Hand-over note after the customer visit

The customer makes small scanner motors on a pallet line and wants 20 identical stations a year. Each is a SCARA assembly cell: it takes a rotor cup from a pallet, presses a steel spacer ring into it, checks that the ring is seated and returns the cup. Today this is done by hand at a bench press, and seating depth varies.

**The parts.** The cup weighs 48 g and is 40 mm across and 33 tall, with a 38 mm waist from 1.9 to 18.2 mm under its rim. The ring is 19 x 10 x 3 mm and needs up to 10 kN. Every ring must be checked. We promised one cup in 12 s, and two hours at that rate between ring refills.

**The line.** Pallets are 160 mm square and carry one cup, its base 12.5 mm above the belts. They have a locating hole 20 mm beside the cup's axis and 75 mm behind the front edge. They must pass through the station at a carrying height of 935 mm, level with the neighbours' conveyors. The station may take 2.3 m along the line, 1.9 m across it and 1.9 m in height. The customer's lift truck allows 700 kg.

**The arm.** Later products need other tools, so its shaft must carry 6 kg, tool included.

**Supply and safety.** 400 V three-phase, 2.5 kW, and air at 6.5 bar. The hall is dry and clean; IP20 is enough. EN 60204-1 applies, with a lockable main switch within its height band. Nothing may restart by itself after a stop. The line supplies the guard fence.

**Our shop.** We are special-machine builders who saw, cut, weld and machine. A cabinet-sized weldment does not fit our mill, and there will be no injection moulds for a run of 20.

## Design

### What the 12 seconds and the 10 kN ask for

Two load cases rule the cell. The press pushes 10 kN through a cup that a light arm has just placed, and the arm must exchange cups quickly without standing under the press. Pressing must therefore overlap with the pallet change.

### Pressing away from the arm

The arm could load a nest under the punch, but ram and crown stand where its shaft and tool must come down. So a shuttle carries the nest 200 mm from the loading place to the punch. While it is in, the arm can return a finished cup and fetch a new one.

A C-frame press would leave one side open. The shuttle plate is 150 wide, so the throat would be at least 75 mm deep, and 10 kN would bend the frame with 750 N m and tip the punch. Four 38.1 mm columns on 160 x 380 pull evenly.

The mild steel crown is 31 thick. Across the 380 span, 10 kN gives 950 N m. With the bores taken out, 173 mm of width remains on the centre line, so the stress is 34 MPa.

The servo cylinder has a 400 W motor of about 1.27 N m, an 8:1 gear and a 5 mm lead: 2π x 10.2 / 0.005 = 12.8 kN before losses, about 10 after them. A load cell sits above the punch.

The force must not pass through the shuttle's ball carriages. The nest floats on a spring. After 0.5 mm it lands on a tool steel anvil, with another 0.5 left before it would touch the shuttle plate.

### Checking the ring one cup later

Gauging with the press ram would add a stroke to every cycle. A second, light head stands 93 mm beside the punch and checks the previous cup while the next is pressed. Its sleeve lands on the cup's rim and a probe touches the ring, so the depth is measured within the cup and table movement drops out.

### A table that stays the datum

Every working unit stands on one steel plate, 1,580 x 980 and ground to 18.6. Between the columns, a strip as wide as the crown would bow 0.4 mm at 10 kN; at 12 mm thick it would bow 3.7 times as much.

The frame is welded from 50.8 x 3 square tube. Since it does not fit the mill, its pads are ground in one plane after welding. Twelve M8 screws come up from below and leave the table's face free.

### Reach, height and the four axes

The arm stands beside the press line. The farthest shaft position, over the nest, is 553 mm away, so links of 325 and 275 leave 47 to spare. Without the 180 mm pedestal, a held cup would hang 19 mm below the table's face even with the shaft up.

**Shoulder.** Stretched with 2 kg, the arm has an estimated 2.8 kg m². Reaching 420°/s in 0.25 s takes 82 N m. The motor gives 1.27 x 80 = 102 before losses, and more in short peaks; the reducer is rated at 63 and allows peaks of 137.

**Elbow.** About 0.4 kg m² to 720°/s in 0.25 s takes 20 N m, against 25 rated.

**Lift.** Six kilograms, the shaft and its collars weigh 67 N. The motor gives 0.32 x 1.5 x 2π / 0.02 = 151 N, about 135 after losses, and has a brake.

**Roll.** Two belt stages give 12:1 and about 3.4 N m. The present tool needs about 0.4.

Crossed-roller bearings in both reducers carry the arm's tilting load. Base, inner arm and chassis are sand-cast in A356, with draft, and with stock on the milled faces. The covers are sintered in PA12, which needs no mould.

### Two hands for one exchange

With one gripper, the pressed cup would need a parking place before a new one could go in. Two grippers, 110 apart, exchange them directly. Springs close them, so a cup stays held when the air is dumped. The acetal fingers reach into the waist under the rim.

### Moving the shuttle and feeding the rings

The shuttle needs only two positions, so an air cylinder is enough and a servo axis would add nothing. At 6 bar its 25 bore gives 295 N. About 5 kg at 0.3 m/s carries 0.2 J, and the cylinder adds 2.4 J over the last 8 mm; the shock absorber takes 5 J. A stop collar then sets the nest under the punch.

Flat rings stack well, so upright tubes replace a vibrating bowl with its sorting track. Six tubes hold about 111 rings each above their gate screws. Pushers strip the rings, an air jet blows them along a roofed channel, and a sliding tongue brings one under the punch.

### Letting pallets through

Two flat belts leave the middle open for a stop and a tapered locating pin from below. Guide lips stand 162 apart for the 160 pallet. An 82 mm wheel at 47 rpm moves the belts at 0.2 m/s.

### Twenty a year

Laser, saw, brake, mill and lathe make nearly everything. Most plates are kept flat with holes from one or two sides, and sheet parts have plain bends. Motors, reducers, screw-spline, shuttle rails, cylinders, grippers and controls are bought.

### Wires, hoses and heat

A closed box in the cabinet holds the controls. A filter fan blows about 130 m³/h through it, so 200 W of losses warm the air by less than 5 K. Cables lie in trays under the table and rise through bushed holes. The arm's harness arches in a conduit from base to elbow, and the gripper hoses run down the hollow shaft.

### Building and servicing it

The frame is welded, ground and painted, and the front panels are set in and fixed from inside. Then follow table, controls, shuttle, feeder and press. The arm is built on the bench, its three endless belts hung on the countershaft before that is fitted. The conveyor comes next, then the rear and end panels and the doors. Later, the rear panel gives access to the controls, and an empty magazine tube lifts out after one screw.

### Check against the brief

- **12 s:** to be tested. Shuttle and ram take about 5.6 s, and four arm visits about 1 s each: near 10 s.
- **10 kN:** not shown yet, and to be proved on the load cell. About 10 after estimated losses leaves no margin, so the servo cylinder's efficiency and short-time force must be worked out from its maker's data before release; if they fall short, it needs a stronger motor or a higher gear ratio. The table's bow is the weak spot. How far 0.4 mm tilts the columns and bends the shuttle rails is still to be calculated; if it is too much, the plate needs a rib underneath, between the columns.
- **Every ring checked:** provided for; accuracy to be tested.
- **Two hours of rings:** met, 666 against 600.
- **6 kg at the shaft:** the lift holds it; motion is to be tested. Full speeds apply to 2 kg, and the controller slows heavier loads. The fitted grippers hold only about 1.2 kg by friction (2 x 60 N x 0.1), so later products need their own.
- **Size:** met with the doors shut, 2,068 along the line, 1,646 across and 1,711 high. With the arm stretched out over the doors it would be about 1,840 across, still under 1,900.
- **700 kg:** to be weighed. The estimate is 550 kg, though a rough sum of pieces comes nearer 620.
- **935 mm and 160 mm pallets:** met. The belts stand at 933.5, and the feet can rise 15.
- **400 V, 2.5 kW, 6.5 bar:** motors, fans and supplies add up to about 1.7 kW of output; the draw is to be measured. The air units work at 5 to 6 bar.
- **IP20:** met at the control box, whose slots are 4 mm wide. The cabinet's own openings are larger and protect nothing. With a guard only toward the outside, a hand in the cabinet could reach the fan's blades, so a second finger guard stands on four spacers over its inner side. Its gaps are 6 mm and the blades lie 14 behind it, where EN ISO 13857 asks for 10; what it costs in airflow is to be measured.
- **EN 60204-1:** the switch handle is at 607 mm, only 7 above the lower limit, so the feet must not be wound down. The whole circuit is to be tested.
- **No self-restart:** provided by separate reset and start buttons; to be tested. Shoulder and elbow have no holding brakes and can be pushed by hand when power is off.

design.py (build123d, millimetres) builds the pieces and their assembly, and ends with product, the parts list, where each made piece names the folder of its shop programs. Part 1 of 8:

FILE: design.py
"""SCARA assembly cell: cabinet, four-axis robot, shuttle, gauge head, servo press, ring feeder and pallet conveyor."""

import math
from functools import cache, partial
from itertools import count

from build123d import *


# Shop standards. Tube, bar and plate have the shop's inch sizes.
LEAD_IN = 0.5  # chamfer on seats, spigots and shaft ends
EDGE_BREAK = 0.4  # chamfer on cut edges that a hand meets
PLAY = 0.03  # comes off a spigot that slips into an H7 bore
BEARING_PRESS = 0.02  # N7 seats for outer rings in aluminium
SHEET, THICK_SHEET = 1.52, 2.28
PITCH = {3: 0.5, 4: 0.7, 5: 0.8, 6: 1, 8: 1.25, 10: 1.5, 12: 1.75, 16: 2}  # ISO 261 coarse threads
CLEAR = {3: 3.4, 4: 4.5, 5: 5.5, 6: 6.6, 8: 9, 10: 11, 16: 17.5}  # ISO 273 clearance holes
SINK = {4: (8, 4.5), 5: (10, 5.5), 6: (11, 6.5), 8: (15, 8.5), 10: (18, 10.5)}  # DIN 974 counterbores: diameter, depth
CAP_HEAD = {3: (5.5, 2.5), 4: (7, 3), 5: (8.5, 4), 6: (10, 5), 8: (13, 6), 10: (16, 8), 16: (24, 14)}  # ISO 4762: head, key
CENTRE = [(0, 0)]
UP, DOWN, RIGHT, LEFT, BACK, FRONT = (0, 0, 1), (0, 0, -1), (1, 0, 0), (-1, 0, 0), (0, 1, 0), (0, -1, 0)


def grid(dx, dy, x=0, y=0):
    """The corners of a rectangle about (x, y); two points if a side is 0."""
    return sorted({(x + i * dx / 2, y + j * dy / 2) for i in (-1, 1) for j in (-1, 1)})


def ring(d, count, start=0, x=0):
    """A bolt circle about (x, 0)."""
    angles = [math.radians(start + 360 * k / count) for k in range(count)]
    return [(x + d / 2 * math.cos(a), d / 2 * math.sin(a)) for a in angles]


def shifted(points, x=0, y=0):
    return [(u + x, v + y) for u, v in points]

# Cabinet
TABLE = 840  # top plate's face above the floor
FRAME_L, FRAME_W = 1600, 1000
TUBE, TUBE_WALL, TUBE_R, POST_CAP_T = 50.8, 3, 6, 3.04
PLATE_L, PLATE_W, PLATE_T, PLATE_STOCK = 1580, 980, 18.6, 19.05  # the datum of the cell: both faces are ground
BAR_T, LONG_PAD_W, CROSS_PAD_W = 6.35, 38.1, 90
# The pads lie clamped face down on the welding table while the frame is welded to them. They are then ground in one plane, flat within 0.1, and drilled from one jig.
PAD_T, PAD_STOCK = 7.5, 7.94  # ground, since the frame is too large for the mill
FRAME_TOP = TABLE - PLATE_T - PAD_T
FOOT_PLATE, FOOT_PLATE_T, FOOT_PLATE_Z, FOOT_INSET = 200, 15.88, 104, 78
FOOT_D, FOOT_H, FOOT_STUD = 100, 20, 135
FRAME_LOW = FOOT_PLATE_Z + FOOT_PLATE_T
POST_X, POST_Y = (FRAME_L - TUBE) / 2, (FRAME_W - TUBE) / 2
POST_H = FRAME_TOP - POST_CAP_T - FRAME_LOW
LONG_RAIL, END_RAIL = FRAME_L - 2 * TUBE, FRAME_W - 2 * TUBE
BAY_LOW, BAY_TOP = FRAME_LOW + TUBE, FRAME_TOP - TUBE
BAY_H, BAY_Z = BAY_TOP - BAY_LOW, (BAY_TOP + BAY_LOW) / 2
MID_POST_X = -373
BRACE_X = (-290, 150)  # on either side of the press
PAD_SHIFT, PAD_HOLES = 25.6, [(-27, y) for y in (-250, 0, 250)]  # the cross pads stand out inward, for screws from below
CROSS_PADS = [(-POST_X, 180), (BRACE_X[0], 180), (BRACE_X[1], 0), (POST_X, 0)]  # tube's x, turn
PLATE_SCREWS = [(x + (u - PAD_SHIFT) * (-1 if turn else 1), v) for x, turn in CROSS_PADS for u, v in PAD_HOLES]
VENT = 4  # lets the air out of a tube while it is welded
RIVET_NUTS, RIVET_HEAD = {5: (7, 11), 6: (9, 13)}, 0.75  # body and length; they give the thin tubes their threads
FLOOR_T, FLOOR_Z = 1.9, 160
LIFT_BOSS_D, LIFT_BOSS_H, LIFT_BOSS_Z = 38.1, 12, 756
LIFT_SPIGOT, LIFT_THREAD = 24, 36  # welded into both walls of the post; an M16 eye bolt (DIN 580) has a 27 shank
LINK_PAD, LINK_PAD_HOLES = (40, 66, 9.53), grid(20, 0)
PANEL_INSET, PANEL_GAP, PANEL_FLANGE = 3, 2, 32
PANEL_PLAY, PANEL_PIN = 3, (6, 10)  # a front panel stands on the low rail and is pinned at the top, clear of the weld's scatter
PANEL_H, PANEL_Z = BAY_H - PANEL_PLAY, BAY_Z - PANEL_PLAY / 2
LID_LAP, LID_FLANGE = 40, 20  # the rear and end panels lap over the rails and are screwed on from outside
NARROW_X, NARROW_W = (MID_POST_X - POST_X) / 2, MID_POST_X + POST_X - TUBE - 2 * PANEL_GAP
WIDE_X, WIDE_W = (MID_POST_X + POST_X) / 2, POST_X - MID_POST_X - TUBE - 2 * PANEL_GAP
NARROW_SCREWS, WIDE_SCREWS, END_SCREWS = (-120, 120), (-450, 0, 450), (-300, 300)  # along the flanges
LONG_RAIL_HOLES = [(NARROW_X + x, 0) for x in NARROW_SCREWS] + [(WIDE_X + x, 0) for x in WIDE_SCREWS]
FAN_OPENING, FAN_Z, FAN_DUCT, FAN_DUCT_DEPTH, FAN_HOLES = 180, 543, 300, 47, grid(190, 190)
FAN_SPACER = (3.4, 7, 50)  # four of them hold the inner finger guard 1 over the fan's housing, 14 from the blades
WINDOW_X, WINDOW_Z, WINDOW = 490, 535, (300, 203)
DOOR_GAP, HINGE_GAP, DOOR_FLANGE, PIVOT_IN, DOOR_LIFT = 2.5, 4.5, 20, 10, 2
DOOR_W, DOOR_H = (END_RAIL - TUBE) / 2 - DOOR_GAP - HINGE_GAP, BAY_H - 2 * DOOR_LIFT
DOOR_X, DOOR_Y = FRAME_L / 2 - PANEL_INSET, TUBE / 2 + DOOR_GAP + DOOR_W / 2
PIVOT_X, PIVOT_Y, PIVOT_D, PIVOT_L = DOOR_X - PIVOT_IN, DOOR_Y + DOOR_W / 2 - PIVOT_IN, 8, 4  # concealed pivots
DOOR_SWING = 113.4  # until its face meets the corner post
DOOR_STOP = (15, 40)
LATCH_Y, LATCH_Z, LATCH_D, LATCH_FLATS, LATCH_CAM = 55, 545, 19, 17, 43
HAND_HOLE_Y, HAND_HOLE = 97, (36, 90)
OPENING_Z, RECESS, RECESS_DEPTH, DOOR_OPENING = 354, (300, 250), 100, (220, 222)
AIR_UNIT_AT, AIR_UNIT_OUT, AIR_UNIT_PITCH, AIR_UNIT_SCREWS = (23, 11), 36, 43, grid(28, 0)  # in the recess
AIR_UNIT_PORTS = (-2 * AIR_UNIT_PITCH - 26, 24)  # outlet and inlet: the air flows from right to left
AIR_HOSE_HOLES = [(-115, 11), (95, 11)]  # in the recess's back

# Controls, all. They stand in a closed box that opens to the rear; the valves are outside it.
BOX_X, BOX_Y = (-330, 430), (280, FRAME_W / 2 - 1)
BOX_W, BOX_DEEP, BOX_MID = BOX_X[1] - BOX_X[0], BOX_Y[1] - BOX_Y[0], sum(BOX_X) / 2
# A filter fan low in the rear panel blows room air across the box and through the drives. It leaves by 154 cm2 of slots high in the far wall, and the cabinet's fan carries it off.
BOX_VENT, BOX_VENTS = (80, 4), [(y, 500 + 10 * k) for y in (338, 430) for k in range(24)]  # y and z
BOX_FAN_AT, BOX_FAN_CUTOUT, BOX_FAN_FLANGE, BOX_FAN_DEEP, BOX_FAN_SCREWS = (300 - WIDE_X, 305 - BAY_Z), 224, (255, 6), 84, grid(238, 238)
ENTRY, ENTRY_LIP, ENTRY_Z, LOW_ENTRY = (76, 24), 3, 744.5, (390, 200)  # sealed windows for the cables
TRAY_X, TRAY_Y, TRAY_W, TRAY_DEEP, SPURS_X, SPUR_DEEP = (-700, 600), -96, 88, 45, (-118, 383), 37  # cable trays hang under the braces
SPUR_Y = (TRAY_Y + TRAY_W / 2 - SHEET, BOX_Y[0])
BAR_PITCH, BAR_W = 700, 38.1
BACKPLATE, BACKPLATE_T, BACKPLATE_Z = (740, 500), 4.76, 452
BACKPLATE_SCREWS = grid(BAR_PITCH, 460)
TAB, TAB_T, HIGH_ROW, LOW_ROW = 7, 2, 130, -150  # each unit has a fixing tab above and below
DRIVE_SIZE, DRIVES_AT = (40, 160, 150), [(-70 + 50 * k, HIGH_ROW) for k in range(5)]  # width, height, depth; places on the backplate
CONTROLLER_SIZE, CONTROLLER_AT = (60, 160, 130), [(190, HIGH_ROW)]
SUPPLY_SIZE, SUPPLIES_AT = (40, 125, 110), [(-240, HIGH_ROW), (-290, HIGH_ROW)]
SAFETY_SIZE, SAFETY_AT = (45, 100, 110), [(250, HIGH_ROW)]
TERMINALS_SIZE, TERMINALS_AT = (80, 120, 50), [(-155, HIGH_ROW)]
BREAKER_SIZE, BREAKER_AT, SWITCH_SHAFT = (72, 90, 70), [(320, 155)], 6  # its handle is 0.6 m above the floor, as EN 60204-1 asks
FILTER_SIZE, FILTER_AT = (50, 110, 60), [(300, LOW_ROW)]
HANDLE_AT = (BOX_MID - BREAKER_AT[0][0] - WIDE_X, BACKPLATE_Z + BREAKER_AT[0][1] - BAY_Z)  # on the rear panel
CONTACTOR_SIZE, CONTACTORS_AT, PROTECTOR_AT = (45, 80, 85), [(230, LOW_ROW), (170, LOW_ROW), (110, LOW_ROW)], [(50, LOW_ROW)]
BRANCH_SIZE, BRANCHES_AT = (90, 90, 70), [(-50, LOW_ROW), (-240, LOW_ROW)]
UNITS = [(DRIVE_SIZE, DRIVES_AT), (CONTROLLER_SIZE, CONTROLLER_AT), (SUPPLY_SIZE, SUPPLIES_AT), (SAFETY_SIZE, SAFETY_AT), (TERMINALS_SIZE, TERMINALS_AT),
         (BREAKER_SIZE, BREAKER_AT), (FILTER_SIZE, FILTER_AT), (CONTACTOR_SIZE, CONTACTORS_AT + PROTECTOR_AT), (BRANCH_SIZE, BRANCHES_AT)]
DUCT, DUCT_Y, DUCT_SCREWS = (690, 60, 60), -25, grid(600, 0)
UNIT_SCREWS = [hole for size, places in UNITS for x, y in places for hole in grid(0, size[1] + 2 * TAB, x, y)] + shifted(DUCT_SCREWS, 0, DUCT_Y)
VALVE_COUNT, VALVES_SIZE, VALVES_AT, CLEANER_THREAD, CLEANER_Z = 12, (228, 90, 60), (390, 570), 20, 36  # y and z, on the box's wall toward the doors
VALVE_SCREWS = grid(0, VALVES_SIZE[1] + 2 * TAB)
EARTH_AT, EARTH_BLOCK, EARTH_BLOCK_AT, EARTH_WAYS = (70, 21), (200, 14, 25), (215, 21), 20  # one terminal for each protective conductor
EARTH_BLOCK_SCREWS = grid(EARTH_BLOCK[0] + 2 * TAB, 0)
UNIT_SCREWS += shifted(EARTH_BLOCK_SCREWS, *EARTH_BLOCK_AT)
STOP_BUTTON_AT, BUTTON_HOLE = (-340, 220), 22.4  # the operator's station is on the end panel, 0.6 m and more above the floor
RESET_AT, START_AT, HALT_AT = [(-270 + 50 * k, STOP_BUTTON_AT[1]) for k in range(3)]
MODE_AT, PENDANT_AT, PENDANT_THREAD = (RESET_AT[0], 160), (HALT_AT[0], 160), 20
STATION_BUTTONS = [RESET_AT, START_AT, HALT_AT, MODE_AT]
BOX_EARTH, PANEL_EARTHS = (430, 245), [(-450, -240), (120, -240), (430, -240)]  # the latter on the rear, outlet and end panels
INLETS = [(380, -250), (330, -250), (TRAY_Y, 268), (280, -250)]  # mains, guard circuit, air and the line's network, in the end panel

# Press. Heights count from the top plate; the shuttle, both heads and the feed tongue share the line y = LINE_Y.
LINE_Y, RAM_X, GAUGE_X = -220, -118, -25
COLUMN_D, COLUMN_H, COLUMNS, COLUMN_SPIGOT, COLUMN_THREAD = 38.1, 450, grid(160, 380), 25, 22
COLUMN_FLATS, COLUMN_FLATS_Z, COLUMN_NUT = 33, (46, 96), (38, 10)
COLUMN_FOOT, COLUMN_WASHER = (22, 8), (17, 40, 6)  # a spigot locates each column in the top plate
CROWN, CROWN_T = (244, 420), 31
CROWN_TOP = COLUMN_H + CROWN_T
CROWN_EYES = grid(0, 330)  # M10, for lifting
TIE_HEIGHTS, BUNDLE_D, CLIP_X, CLIP_Y = (130, 280, 420), 16, -50, (150, 100)  # the press's leads are tied to a column and clipped to the crown
CLIP_T, CLIP_REACH, BUNDLE_OUT = 1.4, 16, (COLUMN_D + BUNDLE_D) / 2 + 1
CLIP_SCREWS = [(CLIP_X - CLIP_REACH, y) for y in CLIP_Y]
SERVO_SIDE, SERVO_LEVELS, SERVO_SPIGOT, SERVO_SCREWS, RAM_STROKE = 58, (14, 184, 244, 367, 390), 40, grid(44, 44), 100  # tops of flange, barrel, gear, motor, encoder
RAM_PLATE, RAM_PLATE_Z, RAM_PLATE_T, RAM_RODS, RAM_ROD = (70, 176), 243, 20, grid(0, 134), (25, 365)
LOAD_CELL, LOAD_CELL_H, LOAD_CELL_SCREWS = 46, 50, ring(40, 4, 45)
HOLDER_H, PUNCH_D, PUNCH_SEAT, PUNCH_TIP = 56, 16, 26, 145
RING_D, RING_BORE, RING_T = 19, 10, 3  # the steel spacer ring that is pressed into the cup
PILOT_D, PILOT_L, PILOT_TAPER = RING_BORE - 0.1, 2.2, 1.5
PLUNGER_D, PLUNGER_L, PLUNGER_BALL, PLUNGER_Z = 2, 3, 1, -1.2  # its ball presses 0.9 N on the ring's bore and holds some 0.25 N, five times the ring's weight
PLUNGER_X = PILOT_D / 2 - 0.1
PICK_UP, PRESS_HOME = -5.9, -57.5  # the ram's travel to the ring in the tongue, and to its seat in the cup
BUSHES = {25: (40, 59, 62, 51, 48), 20: (32, 42, 54, 43, 54)}  # LMK25 and LMF20 ball bushes: body, length, flange, bolt circle, flange's width
BUSH_FLANGE_T, ROD_SEAT = 8, 3
GAUGE_STROKE, GAUGE_SIDE, GAUGE_SCREWS, GAUGE_SPACER, GAUGE_SPIGOT = 150, 47, grid(32.5, 32.5), (54, 80, 9.53), 30  # ISO 15552, bore 32
GAUGE_L, GAUGE_CAP = GAUGE_STROKE + 90, 26
GAUGE_RODS, GAUGE_ROD, GAUGE_COLLAR_Z = grid(0, 144), (20, 310), CROWN_TOP + BUSH_FLANGE_T + GAUGE_STROKE
CAGE_W, CAGE_UPPER_L, CAGE_LOWER_L, CAGE_T, CAGE_LOW, CAGE_HIGH, CAGE_POSTS = 60, 172, 134, 15, 230, 383, grid(39, 108)
CAGE_SPARES = grid(16, 50)  # M4
JOINT_H = CROWN_TOP + GAUGE_SPACER[2] - 36 - CAGE_HIGH - CAGE_T  # floating joint
POST_D, POST_FLATS = 19.05, 17
SLEEVE_D, SLEEVE_H, SLEEVE_SCREWS = 54, 69, ring(40, 4)
SLEEVE_DEEP, PROBE_REACH = 25, 80  # the sleeve lands on the cup's rim, and the seated ring lifts the probe by 3
SENSOR_AT, SENSOR_POST = (RAM_X, -30), (12.7, 83)  # its lenses, 95 and 108 high, face the cup's wall between the nest's rim at 88 and its own at 114

# Shuttle
RAIL_Y, RAIL_X, RAIL_L, RAIL_SCREWS = (-50, 50), -32, 540, [(60 * k, 0) for k in range(-4, 5)]  # size 20 profile rail
CARRIAGE_X, CARRIAGE_H, CARRIAGE_L, CARRIAGE_SEAL, CARRIAGE_SCREWS = (-60, 172), 30, 68, 5, grid(36, 32)
SEAL_SCREWS = grid(32, 0, 0, 14)
RAIL_W, CARRIAGE_W, DOWEL_D = 20, 44, 6
DIAMOND_SHANK, DIAMOND_HEAD, DIAMOND_LAND, DIAMOND_FLANK = 7, 6, 1, 30  # the second pin of a pair takes up the scatter of their distance, 0.09 each way at size 6
DIAMOND_TIGHT = 0.02  # its shank is p6, 0.012 to 0.020 over the size of its H7 bore
DIAMOND_COLLAR, DIAMOND_RECESS = (1, 2), (1.2, 2.2)  # width and height; the located piece shuts the collar into the recess
RAIL_PINS = grid(380, 0, RAIL_X, LINE_Y + RAIL_Y[0] + (RAIL_W + DOWEL_D) / 2)  # the front rail is pushed against them
CARRIAGE_PINS = grid(44, 0, CARRIAGE_X[1], RAIL_Y[0] + (CARRIAGE_W + DOWEL_D) / 2)  # and the shuttle plate against its carriage
SHUTTLE_STROKE = 200
NEST_X = RAM_X + SHUTTLE_STROKE
SHUTTLE_X, SHUTTLE_W, SHUTTLE_T = (34, 212), 150, 25
FIXTURE_X, FIXTURE_Y, FIXTURE_T, FIXTURE_SCREWS, FIXTURE_DOWELS, KNOB_AT = (48, 212), (-75, 55), 20, grid(0, 100, 124, -10), [(198, -56), (62, 42)], (70, -54)
FIXTURE_HOLES = [(168, -40), (198, -24)]
GAUGE_SEAT_X, GAUGE_SEAT = NEST_X + GAUGE_X - RAM_X, 5  # a pressed cup waits here for the gauge
SHUTTLE_TOP = CARRIAGE_H + SHUTTLE_T
FIXTURE_TOP = SHUTTLE_TOP + FIXTURE_T
TAIL_T, TAIL_BAR, TAIL_W, TAIL_Y, TAIL_END = 6.35, (52, 148), 36, 48, 56  # its link runs over the rear rail, clear of the gauge sleeve
TAIL_SCREWS = grid(0, 18, TAIL_END - 10, TAIL_Y)
NEST_D, NEST_H, NEST_STEM, NEST_FLOAT, NEST_FOOT, NEST_SPRING = 52, 12, 25, 1, (34, 6), (2, 34)  # it floats on a spring and bottoms on the anvil
ANVIL, ANVIL_GAP, ANVIL_SCREWS = (76, 44), 0.5, grid(56, 0)
RODLESS_X, RODLESS_Y, RODLESS_L, RODLESS_SIDE, RODLESS_CAP, SLIDER_X = -7, 125, 430, (40, 42), 24, 118
RODLESS_PISTON = 132  # it meets its end cap where the robot loads the nest
RODLESS_SCREWS, DOG_W, DOG_T, DOG_Y = grid(RODLESS_L - RODLESS_CAP, 24), 62, 12, (58, 158)
DOG_SCREWS, DOG_PINS = grid(40, 0, SLIDER_X, 67), grid(16, 0, SLIDER_X, 67)
# The slider pushes the dog by a driver in a window. It floats 2 each way across and in height, so that only the rails guide the shuttle
DRIVER, DRIVER_PLAY, DRIVER_FLOAT, DRIVER_SCREWS = (36, 16, 13), 0.15, 2, grid(20, 0)
SLIDER_TOP = SHUTTLE_TOP - DRIVER_FLOAT
BUFFER_X, BUFFER_Y, BUFFER_Z = SLIDER_X - DOG_W / 2 - SHUTTLE_STROKE, 90, SHUTTLE_TOP + DOG_T / 2  # the stop collar's face meets the drive dog
BUFFER_BLOCK, BUFFER_BACK, BUFFER_FOOT, BUFFER_SCREWS = (20, 24, 74), 24, (56, 16), grid(18, 0, -38)
BUFFER_STROKE, BUFFER_NOSE, BUFFER_L, STOP_COLLAR = 8, 5, 52, (16, 21)  # the shock absorber brakes the last 8; screwed in or out, it sets the nest under the punch

# Ring feeder: three pushers bring spacer rings from the tubes to a channel, where an air jet blows them into the tongue
DECK_X, DECK_Y, DECK_H, DECK_PLATE_T = (-428, -228), (-333, 102), 120, 12.7
LEG_X, LEG_Y, LEG_BAR, LEG_BAR_SCREWS = (-402, -315), (-317, 86), (112, 30), grid(40, 0)
LEGS, LEG_MID, LEG_H = [(x, y) for x in LEG_X for y in LEG_Y], sum(LEG_X) / 2, DECK_H - 2 * DECK_PLATE_T
LEG_SPIGOT, TRACK_DOWELS = (14, 2), [(-390, -274), (-378, 62)]  # spigots and dowels locate the track on the top plate
TRACK_X, TRACK_Y, TRACK_NOSE, TRACK_T = (-450, -240), (-286, 76), (-198, -170), 20  # nose: its end in x and its edge in y
TRACK_BEVEL = 1  # on its upright corners
TRACK_TOP, TRACK_SCREWS, TRACK_GROOVES = DECK_H + TRACK_T, [(-410, -274), (-255, -274), (-410, 62), (-345, 62)], (-260, -247)
TUBE_X, TUBE_Y, MAGAZINE_TUBE = -306, [-191 + 43 * k for k in range(6)], (25.4, 2.3, 375)
LANE_Y, LANE_W, PUSH_STROKE = [(a + b) / 2 for a, b in zip(TUBE_Y[::2], TUBE_Y[1::2])], 65, 40
LANE_DEEP, PUSHER_T = RING_T + 0.4, THICK_SHEET  # lanes and channel are one ring deep, and the pushers are thinner than a ring
CHANNEL_W, CHANNEL_END, TONGUE_STROKE, TONGUE_W, TONGUE_T, TONGUE_AXIS = 20, TRACK_Y[1] - 12, 150, 26, 6, -250
CHANNEL_X = RAM_X - TONGUE_STROKE
MOUTH_RELIEF = 2  # the rod nuts set the tongue under the punch; at the other end, the channel's wider mouth takes up the cylinder's excess stroke (ISO 6432: +1.5/0)
TONGUE_Y = LINE_Y + RING_D / 2 - TONGUE_W / 2  # its edge runs flush with the ring in its pocket, so that the next ring stays in the channel
TONGUE_LOW = TRACK_TOP - 0.4 - TONGUE_T
POCKET_D, SILL_TOP, SILL_H = RING_D + 0.3, TRACK_TOP - LANE_DEEP - 0.1, 0.5  # the ring drops behind a sill, which keeps it on the punch's axis
JET_D, JET_Z, RING_SENSOR_AT = 1.5, TRACK_TOP - 2.5, (CHANNEL_X + 2, LINE_Y + 6)
MAGAZINE, MAGAZINE_Y, MAGAZINE_SEAT, MAGAZINE_BORE = (40, 20), (-207, 62), 15, 21.5  # wider than the tube's bore, so that no ring can hang
MAGAZINE_SCREWS = [(TUBE_X + dx, y) for dx, y in ((13, -126.5), (-13, -40.5), (0, 52))]
# Each tube is a cartridge. A rod hangs from its cap through the rings and keeps them flat, down to 0.5 over the lane's roof. It is filled upside down on the bench,
# and a gate screw holds the stack until the tube stands in the block
TUBE_FOOT, TUBE_CAP, CAP_PLUG, GATE_Z, GATE_L = TRACK_TOP + MAGAZINE[1] - MAGAZINE_SEAT, 5, 16, 23, 8
TUBE_BORE, TUBE_TOP, TUBES = MAGAZINE_TUBE[0] - 2 * MAGAZINE_TUBE[1], TUBE_FOOT + MAGAZINE_TUBE[2], [(TUBE_X, y) for y in TUBE_Y]
RING_ROD = (9.525, TUBE_TOP - CAP_PLUG - TRACK_TOP - 0.5)
LID_X, LID_NOTCH, LID_T, LID_SCREWS = (-283, -240), -271, 3.04, [(-248, y) for y in (-240.5, -90, 60)]  # it roofs the channel and the tongue's pocket
END_BAR_T, END_BAR_H, END_BAR_Y, FEED_AXIS_Z, END_BAR_SCREWS = 12, 52, (-286, 40), 154, [(y, 127) for y in (-272, -205, -40, 28)]
MINI = {16: (20, 16, 6, 22, 16, 56), 20: (25, 22, 8, 24, 24, 58)}  # ISO 6432: caps, nose thread, rod, rod's reach, its thread, dead length
LUG_X, LUG_T, LUG_SEAT, LUG_SCREWS = -432, 10, 157, grid(0, 14, -427, TONGUE_Y)

# Conveyor. Each side is drawn with its inner face on x = 0 and its guide lip outward.
CONVEYOR_X, CONVEYOR_GAP, CONVEYOR_Y = 538, 82, (-780, 940)
SIDE_W, SIDE_H, LIP_W, LIP_H, SLOT_Z = 50, 92, 10, 109, 57
CONVEYOR_PORTS = [(21, 34), (21, 70)]  # screw ports of the profile
STRAND_X, STRAND_W, STRAND_T = 20, 25, 1.5
HOUSING_L, HOUSING_ROOM, HOUSING_TOP, WHEEL_Y, WHEEL_D, WHEEL_W, WHEEL_Z = 170, 36, 100, 84, 82, 29, 51
WHEEL_BEARING, AXLE_D, AXLE_BODY, AXLE_KEY, KEYWAY = (42, 12), 20, 25.4, (6, 22), 2.8  # 6004; DIN 6885 key
WHEEL_ACCESS = 34  # through housing and take-up plate, for the sleeve that presses the inner ring onto its shaft
HOUSING_ANCHOR, HOUSING_NOSE, HOUSING_DECK = 14, 20, 85
NOSE_CAP, NOSE_RAMP, NOSE_SCREWS = (39.6, 54, 8), (5, 2), grid(24, 0, 0, -17)  # the pallets run over it, 0.5 under the belt's face
NOSE_AT = ((SIDE_W - LIP_W) / 2, NOSE_CAP[1] / 2 - HOUSING_L)
TAKE_UP, TAKE_UP_T, TAKE_UP_Y, TAKE_UP_SCREWS = 8, 12.7, (-100, 124), [(-80, SLOT_Z), (-34, SLOT_Z)]  # jack screws push the idler housings off the rails
JACK_Y, JACK_Z, JACK_LUG, JACK_L, JACK_BLOCK, JACK_SCREWS = -112, 32, 14, 40, (46, 16), grid(22, 0, -135, SLOT_Z)  # a spanner passes between lock nut and block
HOUSING_COVER_SCREWS = [(-7, 52), (-160, 20), (-160, 56)]
ADAPTER_SCREWS, GEAR_SCREWS = grid(56, 56), ring(66, 4)
CATCH, CATCH_WALL, CATCH_H, CATCH_LID_T, CATCH_SCREWS, CATCH_SLOT = (TUBE, 127), 1.5, 161, 4.76, grid(0, 104), (26, 70)  # a box under each drive wheel catches what the belt sheds
CATCH_Y = CATCH[1] / 2 - HOUSING_L
TIE_Y, TIE_W, TIE_T, TIE_H, TIE_SCREWS = (-735, -400, 400, 890), 40, 4.76, 72, grid(0, 20)
STOPPER_AT, STOPPER_H, STOPPER_STROKE, STOPPER_SCREWS = (CONVEYOR_X + 20, -120), 66, 25, grid(25.5, 25.5)[::3]
STOPPER_PORTS = (12, 59)  # under and over the piston. The stop has only the upper one: its spring raises it, and air lowers it
INDEX_AT, PALLET_SENSORS_Y = (STOPPER_AT[0], -200), (-160, -40)  # a tapered pin locates the pallet; sensors see it arrive and leave
PICK_AT = (CONVEYOR_X, INDEX_AT[1])  # the cup on a pallet of 160 x 160
ADAPTER_T, GEARBOX, MOTOR_OFF, MOTOR_DROP = 20, (68, 84, 88), (14, 44), 36  # the worm lies beside the output

# Top plate: holes that the fitted units don't give
FEEDER_HOLE, PRESS_HOLE, ROBOT_HOLE, CONVEYOR_HOLE = (-500, -60), (-160, 16), (205, 425), (CONVEYOR_X - 14, -70)
RODLESS_HOLES = grid(RODLESS_L - RODLESS_CAP, 0, RODLESS_X, LINE_Y + RODLESS_Y + 35)
POWER_WAY, SIGNAL_WAY = shifted([(3, -11), (-13, 4)], *ROBOT_HOLE)  # the robot's power cable rises straight from a gland in the control box's roof
CABLE_HOLES = {44: [FEEDER_HOLE, PRESS_HOLE, ROBOT_HOLE], 28: [(-178, 186), (-98, 186), (62, 186), CONVEYOR_HOLE], 20: [(-18, 186)], 16: [(225, -3), (226, LINE_Y), (16, -468)], 14: RODLESS_HOLES}
PLATE_EARTH = (500, 330)  # an M4 stud on the underside
SPARE_HOLES = [(233, 20), (233, -26), (235, 69), (235, -78), (218, -402), *grid(34, 0, 16, -468), *grid(22, 22, -106, -411)]  # M5

# Pedestal
ROBOT_X, ROBOT_Y, PEDESTAL_Y, PEDESTAL_H = 305, 231, 267, 180
PEDESTAL_FOOT, PEDESTAL_HEAD, PEDESTAL_TUBE = 230, (176, 192), (114.3, 6.35, 16)  # tube: side, wall, corner
PEDESTAL_T = 18.6  # both plates are ground flat and parallel after welding
PEDESTAL_SCREWS, PEDESTAL_DOWELS, PEDESTAL_VENT = grid(184, 184), grid(184, 0), 20

# Robot. Heights count from its mounting face; x runs along the stretched arm, from J1 or, in the outer arm, from J2.
INNER_L, OUTER_L, STROKE = 325, 275, 200
DRAFT, CAST_STOCK = 1.5, 2  # degrees; left on cast faces that are milled
BASE_R, BASE_REAR, BASE_H, BASE_WALL, BASE_RIB = 65, -130, 156, 6, (18, 0.8)  # a low rib runs up its nose
BASE_FOOT, BASE_FOOT_T, BASE_FOOT_X = (196, 172), 10, -32
BASE_BOLTS, BASE_DOWELS = grid(150, 150, -35), grid(0, 150, -35)
DECK_Z, DECK_T, DECK_BORE, DECK_STEP = 140, 14, 82, -25
ROOF_T, RISER_X, RISER_D, RISER_BORE, RISER_FOOT, RISER_TOP = 12, -103, 28.575, 19.05, 181, 316  # the arm passes over the riser's gland
RISER_THREAD = 15  # M25 x 1.5 at both ends
RISER_L = RISER_TOP - RISER_THREAD - RISER_FOOT  # between its shoulders
SWIVEL_D, SWIVEL_NECK, CUFF_D, CUFF_FLOOR, CUFF_DEEP = 30, (24, 8), 33, 12, 24  # a slim swivel on the riser; its cuff locks into the conduit's ribs
HARNESS_D = 18.4  # gripped in the riser's gland and under the elbow
BASE_SPARES = [(x, y) for x in (-90, -106, -122) for y in (-52, 52)]  # M4, for the user's clips
J1_STOPS, J1_STOP_R, BUMPER_D, BUMPER_H, BUMPER_CORE = grid(0, 92, -72.5), 86, 20, 17, 11  # the bumpers meet at 134 degrees, 4 before the arm would reach the riser
REAR_WINDOW, REAR_PLATE, REAR_Z, REAR_SCREWS = (96, 92), (110, 116), 72, grid(96, 104)
POWER_AT, SIGNAL_AT, SIGNAL_THREAD, REAR_PORTS = (22, -18), (34, 26), 16, [(9, 19), (9, 37)]  # power, signals and air
POWER_FLANGE, POWER_TAIL, POWER_THREAD, POWER_SCREWS = (50.8, 3.2), 40, (44.45, 1.41), grid(39.7, 39.7)  # MIL-DTL-5015, shell 28, with its 1 3/4-18 thread
POWER_OUTLET, POWER_CABLE = (52, 44), 14  # the angled plug's clamp, down and out; 21 cores of 0.75 mm2 in a screen
BOARD, BOARD_AT, BOARD_T, BOARD_HOLES, BOARD_LIFT, BOARD_PLUG = (42, 76), (-26, 0), 1.6, grid(34, 68), 10, (12, -20)  # encoder battery
FLANGE_D, FLANGE_T = 124, 20  # J1 motor flange; the elbow's deck is as thick
INNER_LOW, INNER_TOP, INNER_R, INNER_END_R, INNER_KINK, INNER_WALL = 183, 228, 54, 48, 90, 6
INNER_ROOMS = [(100, 184), (190, 274)]  # open below, with a rib between
CAP_T, SHOULDER_CAP, ELBOW_CAP, WEB_T = 3.04, 100, 70, 12
SHOULDER_CAP_SCREWS, ELBOW_CAP_SCREWS = [at for start in (0, 30, 45, 60) for at in ring(88, 4, start)], ring(58, 4, 45)
CHASSIS_LOW, CHASSIS_TOP, ELBOW_R, NOSE_R, CHASSIS_WALL = 231, 299, 65, 50, 6
CHASSIS_FLOOR, ELBOW_FACE, NUT_FACE, WELL_W, DECK_REAR, DECK_W, LEDGE_X = 239, 250, 247, 76, -42, 104, 108
ELBOW_DECK = ELBOW_FACE + FLANGE_T
J2_STOP_X, J2_STOP_BOSS = 132, (22, 251)  # a boss in the well gives its screw 18 of thread
ACCESSORY_HOLES = grid(20, 88, 150)  # M4, under the arm
COVER_TOP, COVER_WALL, COVER_ROOF, COVER_LEAN, COVER_RAKE, COVER_KNEE, COVER_SLOPE = 438, 3, 5, 5, 8, 103, 19
COVER_ROWS = [(-70, 44, 66, 398), (COVER_KNEE, 45, 58, 392), (330, 29, 48, 340)]  # x, top's half width, shoulder's half width and height
COVER_SCREWS, COVER_FOOT, SCALLOP = grid(0, 116, 0) + grid(0, 94, 214), 6, 10
SPOUT = (66, 60, 50, 42, 419)  # round the shaft: foot, waist, neck, bore, top; the collar passes it, a finger doesn't
TOP_PANEL_REAR, TOP_PANEL_W, TOP_PANEL_RUN = -34, 74, 55  # the run lies on the slope
TOP_PANEL_SCREWS, SLOPE_SCREWS = grid(116, 62, 32), grid(0, 62, 46)
LAMP_AT, BUTTON_AT, TOP_PORTS = (42, 14), (46, -13), [(76, -17), (76, 0), (76, 17)]  # the middle port is a spare
SOCKET_AT, SOCKET_SCREWS = (20, 0), grid(0, 33.3)  # D-sub, shell A, on the slope
TOP_EARTH_AT, DECK_EARTHS = (93, -16), grid(0, 80, 42)  # M4 studs: one wire bonds the top panel to the chassis, and one the chassis to the power socket
ELBOW_RISE, ELBOW_TILT, ELBOW_RUN, CONDUIT_D = 25, 45, 44, 29
CONDUIT_ARCH = [(-93, 409, 16), (-38, 492, 46), (114, 557, 88), (215, 540, 109)]  # x, height, heading from the upright

# Servo motors and strain-wave units, all
BIG_MOTOR = dict(side=60, corner=80, flange=8, spigot=50, shaft=14, out=30, screws=ring(70, 4, 45), screw=5)
SMALL_MOTOR = dict(side=40, corner=54, flange=5, spigot=30, shaft=8, out=25, screws=ring(46, 2, 45), screw=4)
J1_MOTOR_L, J2_MOTOR_L, WRIST_MOTOR_L, KEY_W, KEY_H = 105, 85, 107, 5, 2
REDUCERS = {25: dict(d=107, flange=16, housing=86, high=46, spigot=67, cup=62, output=63, bolts=ring(96, 8, 22.5), taps=ring(42, 8), tap=8, seal=72),
            20: dict(d=93, flange=14, housing=72, high=40, spigot=56, cup=50, output=52, bolts=ring(82, 8, 22.5), taps=ring(32, 8), tap=6, seal=60)}
J1_RATIO, J2_RATIO, SEAL_CORD, SEAL_GLAND = 80, 50, 1.5, 1.15  # the O-rings are squeezed by 23%
J1_OUTPUT, J2_OUTPUT = BASE_H + REDUCERS[25]["high"], ELBOW_FACE - REDUCERS[20]["high"]

# Screw-spline 2020 and its drives
SHAFT_D, SHAFT_BORE, SHAFT_LOW, SHAFT_TOP, SHAFT_LEAD, SHAFT_FLAT_Z = 20, 14, 100, 586, 20, 15
NUT_BODY, NUT_FLANGE, NUT_FLANGE_T, NUT_BODY_L, NUT_SCREWS, NUT_PILOT = 56, 72, 6, 21, ring(64, 6), 23
SPLINE_NUT, BALL_NUT = (43.5, 63, 36, 6), (39.5, 46, 31, 4)  # diameter, length, bolt circle, M5 holes
COLLAR_H, LOW_COLLAR_Z, OVERTRAVEL = 14, 134, 3
CUSHION_D, CUSHION_BORE, HIGH_CUSHION_H = 30, SHAFT_D - 0.4, 10  # urethane cushions on the collars meet the spline nut and the lift stop, 3 past each end of the stroke
LOW_CUSHION_H = NUT_FACE + 2 * NUT_FLANGE_T - SPLINE_NUT[1] - OVERTRAVEL - LOW_COLLAR_Z - COLLAR_H
NUT_COVER_SCREWS, NUT_COVER_LOW = ring(68, 3, 30), 157
BRIDGE_REAR, BRIDGE_W, BRIDGE_R, BRIDGE_T, BRIDGE_SINK, BRIDGE_SCREWS = 227, 93, 44, 14, 4, grid(18, 84, 243)
BRIDGE_DOWELS = grid(0, 84, 243)  # they keep the ball nut on the spline nut's axis
LIFT_STOP_SCREWS = ring(78, 3, 90)
BALL_NUT_FACE = CHASSIS_TOP + BRIDGE_SINK
LIFT_BELT, FIRST_BELT, ROLL_BELT = (5, 20, 30, 84), (3, 16, 60, 115), (5, 14, 45, 65)  # HTD pitch; teeth of small pulley, large pulley, belt
BELT_W, PULLEY_W, RIM_T, PITCH_LINE = 9, 11, 1, 0.114  # the cords lie this share of the pitch outside the teeth
LIFT_PULLEY_Z, ROLL_PULLEY_Z, FIRST_PULLEY_Z = BALL_NUT_FACE - 2 * NUT_FLANGE_T - PULLEY_W, NUT_FACE + 2 * NUT_FLANGE_T, 245
MOTOR_PLATE, MOTOR_PLATE_SLOTS, SLOT_RUN = (44, 100, 4.76), grid(24, 88), 4
MOTOR_TIGHTEN, MOTOR_SLACKEN = 2, 5  # a motor plate's travel; slackened, the belt opens over the pinion's flange
MOTOR_PLATE_SCREWS = shifted(MOTOR_PLATE_SLOTS, (MOTOR_SLACKEN - MOTOR_TIGHTEN) / 2)
COUNTER_D, COUNTER_BEARING, COUNTER_RIM, COUNTER_BOSS, COUNTER_LOW, COUNTER_TOP = 10, (22, 6), 1.5, 28, 277, 307  # two F6900 bearings
COUNTER_FOOT, COUNTER_SLOTS = (26, 98), grid(0, 87)


def belt_centres(pitch, small, large, teeth):
    """The distance between the pulleys of an endless toothed belt."""
    r1, r2, c = small * pitch / math.tau, large * pitch / math.tau, teeth * pitch / 3
    for _ in range(9):
        a = math.asin((r1 - r2) / c)
        c = (pitch * teeth - r1 * (math.pi + 2 * a) - r2 * (math.pi - 2 * a)) / (2 * math.cos(a))
    return c


LIFT_MOTOR_X, COUNTER_X = OUTER_L - belt_centres(*LIFT_BELT), OUTER_L - belt_centres(*ROLL_BELT)
ROLL_MOTOR_X = COUNTER_X - belt_centres(*FIRST_BELT)

# Tool
TOOL_TURN = 82  # of the plate's long side against the arm
TOOL_PLATE, TOOL_PLATE_T, GRIPPER_PITCH = (160, 65), 10, 110
TOOL_SCREWS, TOOL_PIN, TOOL_PILOT, PILOT_DEEP = ring(50, 4, 45), [(25, 0)], 31.5, 4  # ISO 9409-1-50-4-M6
TOOL_FLANGE_D, TOOL_FLANGE_T, TOOL_HUB_D, TOOL_HUB_H = 63, 9, 36, 26
TOOL_CLAMP_Z = (TOOL_FLANGE_T + 4 + TOOL_HUB_H) / 2
GRIPPER_D, GRIPPER_H, GRIPPER_SCREWS, JAW_STROKE = 44, 42, grid(32, 0), 3
GRIPPER_PILOT, GRIPPER_PIN = 22, (0, 16)
JAW_W, JAW_DROP, JAW_OUT, JAW_PINION = 10, 8, 22, 8
FINGER_W, FINGER_T, FINGER_L, FINGER_PAD, FINGER_SCREWS = 16, 8, 51.5, 15, [(0, -5), (0, -14)]
CUP_D, CUP_WAIST, CUP_H, CUP_FLOOR, CUP_DROP = 40, 38, 33, 4, 76  # the workpiece, whose rim lies this far under the plate
TRAVEL_LIFT, PALLET_LIFT, NEST_LIFT, SEAT_LIFT = -30, -55, -80, -91  # J3 between the stations, and with a cup on the floor of each


# ---- Features. Each works on the part that is being built. Points in "at" are the two coordinates across the axis.

def point(axis, level, u, v):
    return {"x": (level, u, v), "y": (u, level, v), "z": (u, v, level)}[axis]


def across(axis, level=0):
    """The sketch plane across an axis, at a level on it."""
    return {"x": Plane.YZ.offset(level), "y": Plane.XZ.offset(-level), "z": Plane.XY.offset(level)}[axis]


def block(x0, x1, y0, y1, z0, z1, mode=Mode.ADD):
    with Locations(((x0 + x1) / 2, (y0 + y1) / 2, (z0 + z1) / 2)):
        Box(abs(x1 - x0), abs(y1 - y0), abs(z1 - z0), mode=mode)


def slab(w, h, start, end, at=CENTRE, axis="z", radius=0, bevel=0, mode=Mode.ADD):
    """Rectangles with round or bevelled corners, extruded between two levels."""
    with BuildSketch(across(axis, (start + end) / 2)) as outline:
        with Locations(*at):
            Rectangle(w, h)
        if radius:
            fillet(outline.vertices(), radius)
        if bevel:
            chamfer(outline.vertices(), bevel)
    extrude(outline.sketch, amount=abs(end - start) / 2, both=True, mode=mode)


def pocket(w, h, start, end, at=CENTRE, axis="z", radius=0):
    slab(w, h, start, end, at, axis, radius, mode=Mode.SUBTRACT)


def boss(d, start, end, at=CENTRE, axis="z", mode=Mode.ADD):
    with Locations(*[across(axis, (start + end) / 2).location * Pos(u, v) for u, v in at]):
        Cylinder(d / 2, abs(end - start), mode=mode)


def holes(d, start, end, at=CENTRE, axis="z"):
    boss(d, start, end, at, axis, Mode.SUBTRACT)


def countersinks(d, under, mouth, toward, at=CENTRE, axis="z"):
    """90 degree cones from d at the mouth to the diameter under it."""
    way = Vector(point(axis, math.copysign(1, toward - mouth), 0, 0))
    with Locations(*[Plane(point(axis, mouth, u, v), z_dir=way) for u, v in at]):
        Cone(d / 2, under / 2, (d - under) / 2, align=(Align.CENTER, Align.CENTER, Align.MIN), mode=Mode.SUBTRACT)


def seats(d, mouth, floor, at=CENTRE, axis="z"):
    """H7 bores with a lead-in."""
    holes(d, mouth, floor, at, axis)
    countersinks(d + 2 * LEAD_IN, d, mouth, floor, at, axis)


def diamond_seats(d, mouth, floor, at):
    """H7 bores for diamond pins, each under a recess for the collar."""
    holes(d, mouth, floor, at)
    holes(d + 2 * DIAMOND_RECESS[0], mouth, mouth - DIAMOND_RECESS[1], at)


def counterbores(size, mouth, far, at=CENTRE, axis="z"):
    """Clearance holes for cap screws whose heads lie under the face."""
    d, depth = SINK[size]
    holes(CLEAR[size], mouth, far, at, axis)
    holes(d, mouth, mouth + math.copysign(depth, far - mouth), at, axis)


def hexagon(flats, start, end, mode=Mode.ADD):
    with BuildSketch(Plane.XY.offset(start)) as outline:
        RegularPolygon(flats / 2, 6, major_radius=False)
    extrude(outline.sketch, amount=end - start, mode=mode)


def turned(*profile, mode=Mode.ADD):
    """Revolves (diameter, z) corners about z; a third number chamfers that corner."""
    with BuildSketch(Plane.XZ) as half:
        Polygon(*[(p[0] / 2, p[1]) for p in profile], align=None)
        for d, z, size in [p for p in profile if len(p) == 3]:
            chamfer(half.vertices().sort_by_distance((d / 2, z, 0))[0], size)
    revolve(half.sketch, Axis.Z, mode=mode)


def face_at(level):
    """The largest face on a level of z."""
    return faces().filter_by(Plane.XY).filter_by_position(Axis.Z, level - 0.01, level + 0.01).sort_by(SortBy.AREA)[-1]


def break_outline(*levels):
    chamfer([edge for level in levels for edge in face_at(level).outer_wire().edges()], EDGE_BREAK)


def break_openings(*levels, over=60):
    """Chamfers the openings that are more than so much across."""
    chamfer([edge for level in levels for wire in face_at(level).inner_wires() if wire.length > math.pi * over for edge in wire.edges()], EDGE_BREAK)


def spanner_flats(flats, z0, z1):
    pocket(flats, flats, z0, z1, grid(0, 2 * flats))


def tray(w, h, t, depth, sides="xy"):
    """A sheet with its outer face on z = 0 and flanges bent up at its x or y sides, to an inner radius of t."""
    bend = 2 * t
    for side in sides:
        span, run = (w, h) if side == "x" else (h, w)
        with BuildSketch(Plane.XZ if side == "x" else Plane.YZ) as section:
            Rectangle(span, depth, align=(Align.CENTER, Align.MIN))
            with Locations((0, t)):
                Rectangle(span - 2 * t, depth, align=(Align.CENTER, Align.MIN), mode=Mode.SUBTRACT)
            fillet(section.vertices().group_by(Axis.Y)[1], t)
            fillet(section.vertices().group_by(Axis.Y)[0], bend)
        extrude(section.sketch, amount=run / 2 - (bend if len(sides) == 2 else 0), both=True)


# ---- Standard parts

@cache
def make_cap_screw(d, length):
    head, key = CAP_HEAD[d]
    with BuildPart() as screw:
        turned((0, -length), (d, -length, min(0.12 * d, 0.6)), (d, 0), (head, 0), (head, d, 0.08 * d), (0, d))
        hexagon(key, 0.45 * d, d, Mode.SUBTRACT)
    return screw.part


@cache
def make_button_screw(d, length):
    with BuildPart() as screw:
        turned((0, -length), (d, -length, 0.12 * d), (d, 0), (1.9 * d, 0), (1.9 * d, 0.1 * d), (1.5 * d, 0.35 * d), (0.8 * d, 0.55 * d), (0, 0.55 * d))
        hexagon(0.6 * d, 0.15 * d, d, Mode.SUBTRACT)
    return screw.part


@cache
def make_countersunk_screw(d, length):
    with BuildPart() as screw:
        turned((0, -length), (d, -length, 0.1 * d), (d, -0.62 * d), (2.24 * d, 0), (0, 0))
        hexagon(0.65 * d, -0.45 * d, 0, Mode.SUBTRACT)
    return screw.part


@cache
def make_set_screw(d, length):
    with BuildPart() as screw:
        turned((0, -length), (d, -length, 0.12 * d), (d, 0), (0, 0))
        hexagon(d / 2, -d / 2, 0, Mode.SUBTRACT)
    return screw.part


@cache
def make_tapping_screw():
    with BuildPart() as screw:
        turned((0, -9.5), (2.9, -9.5, 0.8), (2.9, 0), (5.6, 0), (5.6, 2.2, 0.8), (0, 2.2))
        pocket(3, 0.7, 1, 3)
        pocket(0.7, 3, 1, 3)
    return screw.part

@cache
def make_nut(d, flats, t):
    with BuildPart() as nut:
        hexagon(flats, 0, t)
        turned((d, 0), (flats, 0), (1.16 * flats, 0.045 * flats), (1.16 * flats, t - 0.045 * flats), (flats, t), (d, t), mode=Mode.INTERSECT)
    return nut.part


@cache
def make_sleeve(bore, d, length):
    """Washers and the inner rings of bearings."""
    with BuildPart() as sleeve:
        boss(d, 0, length)
        holes(bore, 0, length)
    return sleeve.part


@cache
def make_bearing_ring(bore, d, width):
    """The outer ring, with balls and seals."""
    with BuildPart() as outer:
        turned((bore, 0), (d, 0, 0.3), (d, width, 0.3), (bore, width))
    return outer.part


@cache
def make_pin(d, length):
    with BuildPart() as pin:
        turned((0, 0), (d, 0, 0.08 * d), (d, length, 0.08 * d), (0, length))
    return pin.part


@cache
def make_diamond_pin(d):
    """Its shank is pressed in up to the collar, which lies under z = 0. The head bears on two lands, and is relieved along x."""
    shank, collar, head, half = d + DIAMOND_TIGHT, d + 2 * DIAMOND_COLLAR[0], d - PLAY, DIAMOND_LAND / 2
    seat = -DIAMOND_RECESS[1]
    neck, end = seat + DIAMOND_COLLAR[1], seat - DIAMOND_SHANK
    waist = half + head / 2 * math.tan(math.radians(DIAMOND_FLANK))
    with BuildPart() as pin:
        turned((0, end), (shank, end, LEAD_IN), (shank, seat), (collar, seat), (collar, neck), (head, neck), (head, neck + DIAMOND_HEAD, LEAD_IN), (0, neck + DIAMOND_HEAD))
        with BuildSketch(Plane.XY.offset(neck)) as relief:
            Polygon((waist, 0), (half, -head / 2), (d, -head / 2), (d, head / 2), (half, head / 2), align=None)
            mirror(about=Plane.YZ)
        extrude(relief.sketch, amount=DIAMOND_HEAD, dir=UP, mode=Mode.SUBTRACT)
    return pin.part


@cache
def make_o_ring(bore, cord):
    with BuildPart() as seal:
        Torus((bore + cord) / 2, cord / 2)
    return seal.part


@cache
def make_push_in_fitting(thread, d):
    with BuildPart() as fitting:
        turned((thread / 2, -4), (thread, -4), (thread, 0), (d + 4, 0), (d + 4, 14), (d + 2, 14), (d + 2, 16), (d + 4, 16), (d + 4, 17), (d, 17), (d, 6), (thread / 2, 6))
        hexagon(d + 4, 0.5, 5)
        holes(thread / 2, 0, 6)
    return fitting.part


# ---- Cabinet

def square_tube(length, axis):
    slab(TUBE, TUBE, -length / 2, length / 2, axis=axis, radius=TUBE_R)
    pocket(TUBE - 2 * TUBE_WALL, TUBE - 2 * TUBE_WALL, -length / 2, length / 2, axis=axis, radius=TUBE_R - TUBE_WALL)


@cache
def make_corner_post():
    with BuildPart() as post:
        square_tube(POST_H, "z")
        holes(VENT, 0, TUBE, [(0, 0)], "y")
        holes(LIFT_SPIGOT + 0.5, -TUBE, TUBE, [(0, LIFT_BOSS_Z - FRAME_LOW - POST_H / 2)], "y")
    return post.part


@cache
def make_mid_post():
    with BuildPart() as post:
        square_tube(BAY_H, "z")
        holes(VENT, 0, TUBE, [(0, 0)], "y")
    return post.part


def rivet_nut_holes(size, at):
    d, _ = RIVET_NUTS[size]
    holes(d, 0, TUBE, at)
    countersinks(d + 2 * RIVET_HEAD, d, TUBE / 2, 0, at)


@cache
def make_rivet_nut(size):  # drawn without the bulge that setting raises behind the wall
    d, length = RIVET_NUTS[size]
    with BuildPart() as nut:
        turned((size, -length), (d, -length, LEAD_IN), (d, -RIVET_HEAD), (d + 2 * RIVET_HEAD, 0), (size, 0))
    return nut.part


@cache
def make_long_rail():
    with BuildPart() as rail:
        square_tube(LONG_RAIL, "x")
        rivet_nut_holes(5, LONG_RAIL_HOLES)
    return rail.part


@cache
def make_end_rail():
    with BuildPart() as rail:
        square_tube(END_RAIL, "y")
        rivet_nut_holes(5, [(0, y) for y in END_SCREWS])
    return rail.part


@cache
def make_door_rail():
    with BuildPart() as rail:
        square_tube(END_RAIL, "y")
        rivet_nut_holes(6, grid(0, 2 * PIVOT_Y, PIVOT_X - POST_X))
    return rail.part


@cache
def make_post_cap():
    with BuildPart() as cap:
        slab(TUBE, TUBE, 0, POST_CAP_T, radius=TUBE_R)
    return cap.part


@cache
def make_long_pad():
    with BuildPart() as pad:
        slab(LONG_RAIL, LONG_PAD_W, 0, PAD_T)
    return pad.part


@cache
def make_cross_pad():
    with BuildPart() as pad:
        slab(CROSS_PAD_W, END_RAIL, 0, PAD_T, radius=4)
        break_outline(PAD_T)
        holes(CLEAR[8], 0, PAD_T, PAD_HOLES)
    return pad.part


@cache
def make_foot_plate():
    with BuildPart() as plate:
        slab(FOOT_PLATE, FOOT_PLATE, 0, FOOT_PLATE_T, radius=3)
        break_outline(0, FOOT_PLATE_T)
        holes(16, 0, FOOT_PLATE_T, [(FOOT_PLATE / 2 - FOOT_INSET, FOOT_PLATE / 2 - FOOT_INSET)])
    return plate.part


@cache
def make_foot():
    with BuildPart() as foot:
        turned((0, 0), (FOOT_D, 0, 1), (FOOT_D, FOOT_H, 1), (36, FOOT_H), (36, FOOT_H + 4), (16, FOOT_H + 4), (16, FOOT_STUD, 1), (0, FOOT_STUD))
        hexagon(24, FOOT_H + 4, FOOT_H + 17)
        counterbores(8, FOOT_H, 0, grid(74, 0))
    return foot.part


@cache
def make_lifting_boss():
    end, floor = 1 - TUBE, LIFT_BOSS_H - LIFT_THREAD
    with BuildPart() as eye:
        turned((0, end), (LIFT_SPIGOT, end, 1), (LIFT_SPIGOT, 0), (LIFT_BOSS_D, 0), (LIFT_BOSS_D, LIFT_BOSS_H, 1), (16, LIFT_BOSS_H), (16, floor), (0, floor))
    return eye.part


@cache
def make_link_pad():
    w, h, t = LINK_PAD
    with BuildPart() as pad:
        slab(w, h, 0, t, radius=2)
        holes(8, 0, t, LINK_PAD_HOLES)
    return pad.part


@cache
def make_door_stop():
    with BuildPart() as stop:
        slab(*DOOR_STOP, 0, BAR_T)
    return stop.part


@cache
def make_mounting_bar():
    with BuildPart() as bar:
        slab(BAR_W, BACKPLATE[1], 0, BAR_T)
        holes(6, 0, BAR_T, [(0, y) for _, y in BACKPLATE_SCREWS[:2]])
    return bar.part


@cache
def make_floor_sheet():
    with BuildPart() as floor:
        slab(LONG_RAIL, (END_RAIL - TUBE) / 2, 0, FLOOR_T, bevel=8)
    return floor.part


def panel(width, screws):
    tray(width, PANEL_H, SHEET, PANEL_FLANGE)
    holes(CLEAR[6], -PANEL_H, PANEL_H, [(x, TUBE / 2 - PANEL_INSET) for x in screws], "y")


def lid_screws(screws):
    return [hole for x in screws for hole in grid(0, BAY_H + TUBE, x)]


def lid(width, screws, earth):
    """A panel whose side flanges go into the bay, and whose ends lie on the rails."""
    slab(width - 8 * SHEET, BAY_H + 2 * LID_LAP, 0, SHEET, radius=4)
    break_outline(0)
    tray(width, BAY_H - 2 * PANEL_GAP, SHEET, LID_FLANGE, "x")
    holes(CLEAR[6], 0, SHEET, lid_screws(screws))
    holes(CLEAR[4], 0, SHEET, [earth])


@cache
def make_fan_panel():
    with BuildPart() as sheet:
        panel(NARROW_W, NARROW_SCREWS)
        holes(FAN_OPENING, 0, SHEET, [(0, FAN_Z - PANEL_Z)])
        break_openings(0, SHEET)
    return sheet.part


@cache
def make_outlet_panel():
    with BuildPart() as sheet:
        lid(NARROW_W, NARROW_SCREWS, PANEL_EARTHS[1])
        holes(FAN_OPENING, 0, SHEET, [(0, FAN_Z - BAY_Z)])
        break_openings(0, SHEET)
    return sheet.part


@cache
def make_front_panel():
    with BuildPart() as sheet:
        panel(WIDE_W, WIDE_SCREWS)
        pocket(*WINDOW, 0, SHEET, [(WIDE_X - WINDOW_X, WINDOW_Z - PANEL_Z)], radius=10)
        break_openings(0, SHEET)
    return sheet.part


@cache
def make_rear_panel():
    with BuildPart() as sheet:
        lid(WIDE_W, WIDE_SCREWS, PANEL_EARTHS[0])
        holes(BUTTON_HOLE, 0, SHEET, [HANDLE_AT])
        pocket(BOX_FAN_CUTOUT, BOX_FAN_CUTOUT, 0, SHEET, [BOX_FAN_AT], radius=12)
        holes(CLEAR[4], 0, SHEET, shifted(BOX_FAN_SCREWS, *BOX_FAN_AT))
    return sheet.part


@cache
def make_end_panel():
    with BuildPart() as sheet:
        lid(END_RAIL - 2 * PANEL_GAP, END_SCREWS, PANEL_EARTHS[2])
        holes(BUTTON_HOLE, 0, SHEET, [STOP_BUTTON_AT, *STATION_BUTTONS])
        holes(PENDANT_THREAD + 0.2, 0, SHEET, [PENDANT_AT])
        holes(20.5, 0, SHEET, INLETS)
    return sheet.part


@cache
def make_fan_duct():
    with BuildPart() as duct:
        tray(FAN_DUCT, FAN_DUCT, SHEET, FAN_DUCT_DEPTH, "x")
        pocket(FAN_OPENING, FAN_OPENING, 0, SHEET, radius=2)
        break_openings(0, SHEET)
        holes(CLEAR[3], 0, SHEET, FAN_HOLES)
    return duct.part


@cache
def make_fan_guard():
    with BuildPart() as guard:
        with BuildSketch():
            for r in range(94, 10, -8):
                Circle(r)
                Circle(r - 2, mode=Mode.SUBTRACT)
            Circle(7)
            with PolarLocations(0, 2, 45, 180):
                Rectangle(math.dist(FAN_HOLES[0], FAN_HOLES[3]), 3)
            with Locations(*FAN_HOLES):
                Circle(4.5)
        extrude(amount=2)
        holes(CLEAR[3], 0, 2, FAN_HOLES)
    return guard.part


@cache
def make_fan():
    with BuildPart() as fan:
        slab(205, 205, 0, 6, radius=8)
        boss(186, 6, 55)
        holes(178, 0, 55)
        boss(70, 0, 50)
        with PolarLocations(0, 2):
            Box(182, 8, 4, align=(Align.CENTER, Align.CENTER, Align.MIN))
        with Locations((0, 0, 28)), PolarLocations(58, 5):
            Box(54, 44, 2, rotation=(35, 0, 0))
        holes(CLEAR[3], 0, 6, FAN_HOLES)
    return fan.part


@cache
def make_filter_fan():
    """Its flange lies on z = 0, and it blows toward -z."""
    # Its mat and rotor are left out
    (side, t), body, back = BOX_FAN_FLANGE, BOX_FAN_CUTOUT - 2, -BOX_FAN_DEEP
    with BuildPart() as fan:
        slab(side, side, 0, t, radius=6)
        slab(body, body, -30, 22, radius=14)
        boss(186, back, -30)
        pocket(body - 12, body - 12, -27, 19, radius=8)
        holes(178, back + 3, -27)
        boss(70, back, -36)
        pocket(body - 24, 6, 19, 22, [(0, 10 * k) for k in range(-9, 10)])  # louvres
        with Locations((0, 0, back)), PolarLocations(62, 30):  # finger guard
            Box(48, 6, 8, mode=Mode.SUBTRACT)
        holes(CLEAR[4], 0, t, BOX_FAN_SCREWS)
    return fan.part


@cache
def make_gland(thread=20, bore=12):
    with BuildPart() as gland:
        turned((bore, -10), (thread, -10), (thread, 0), (thread + 4, 0), (thread + 4, 24, 4), (bore, 24))
        hexagon(thread + 4, 0, 5)
        holes(bore, 0, 5)
    return gland.part


@cache
def make_grommet():
    with BuildPart() as grommet:
        turned((8.4, -2), (17, -2, 1), (17, 0), (14, 0), (14, SHEET), (17, SHEET), (17, SHEET + 2, 1), (8.4, SHEET + 2))
    return grommet.part


@cache
def make_stop_button():
    with BuildPart() as button:
        turned((0, -44), (22, -44), (22, 0), (30, 0), (30, 8), (20, 8), (20, 18), (40, 18), (40, 28, 4), (0, 28))
    return button.part


@cache
def make_push_button():
    # Its cap and contacts are drawn as one with it
    with BuildPart() as button:
        turned((0, -44), (22, -44), (22, 0), (30, 0), (30, 11, 1), (24, 11), (24, 9), (22, 9), (22, 10.5, LEAD_IN), (0, 10.5))
    return button.part


@cache
def make_mode_switch():
    # Its barrel and key are drawn as one with it
    with BuildPart() as switch:
        turned((0, -44), (22, -44), (22, 0), (30, 0), (30, 11, 1), (20, 11), (20, 20, 1), (0, 20))
        slab(8, 2, 20, 24)
        boss(20, -1, 1, [(0, 32)], "y")
    return switch.part


def door(hand, opening):
    """hand: 1 if the pivots are on its +x side."""
    tray(DOOR_W, DOOR_H, SHEET, DOOR_FLANGE)
    holes(PIVOT_D + 0.3, -DOOR_H, DOOR_H, [(hand * (PIVOT_Y - DOOR_Y), PIVOT_IN)], "y")
    pocket(*opening, 0, SHEET, [(0, OPENING_Z - BAY_Z)], radius=1)
    pocket(*HAND_HOLE, 0, SHEET, [(hand * (HAND_HOLE_Y - DOOR_Y), LATCH_Z - BAY_Z)], radius=1)
    with BuildSketch() as cutout:
        with Locations((hand * (LATCH_Y - DOOR_Y), LATCH_Z - BAY_Z)):
            Circle(LATCH_D / 2 + 0.15)
            Rectangle(LATCH_FLATS + 0.3, 2 * LATCH_D, mode=Mode.INTERSECT)
    extrude(cutout.sketch, amount=SHEET, mode=Mode.SUBTRACT)
    break_openings(0, SHEET)


@cache
def make_front_door():
    with BuildPart() as sheet:
        door(1, RECESS)
    return sheet.part
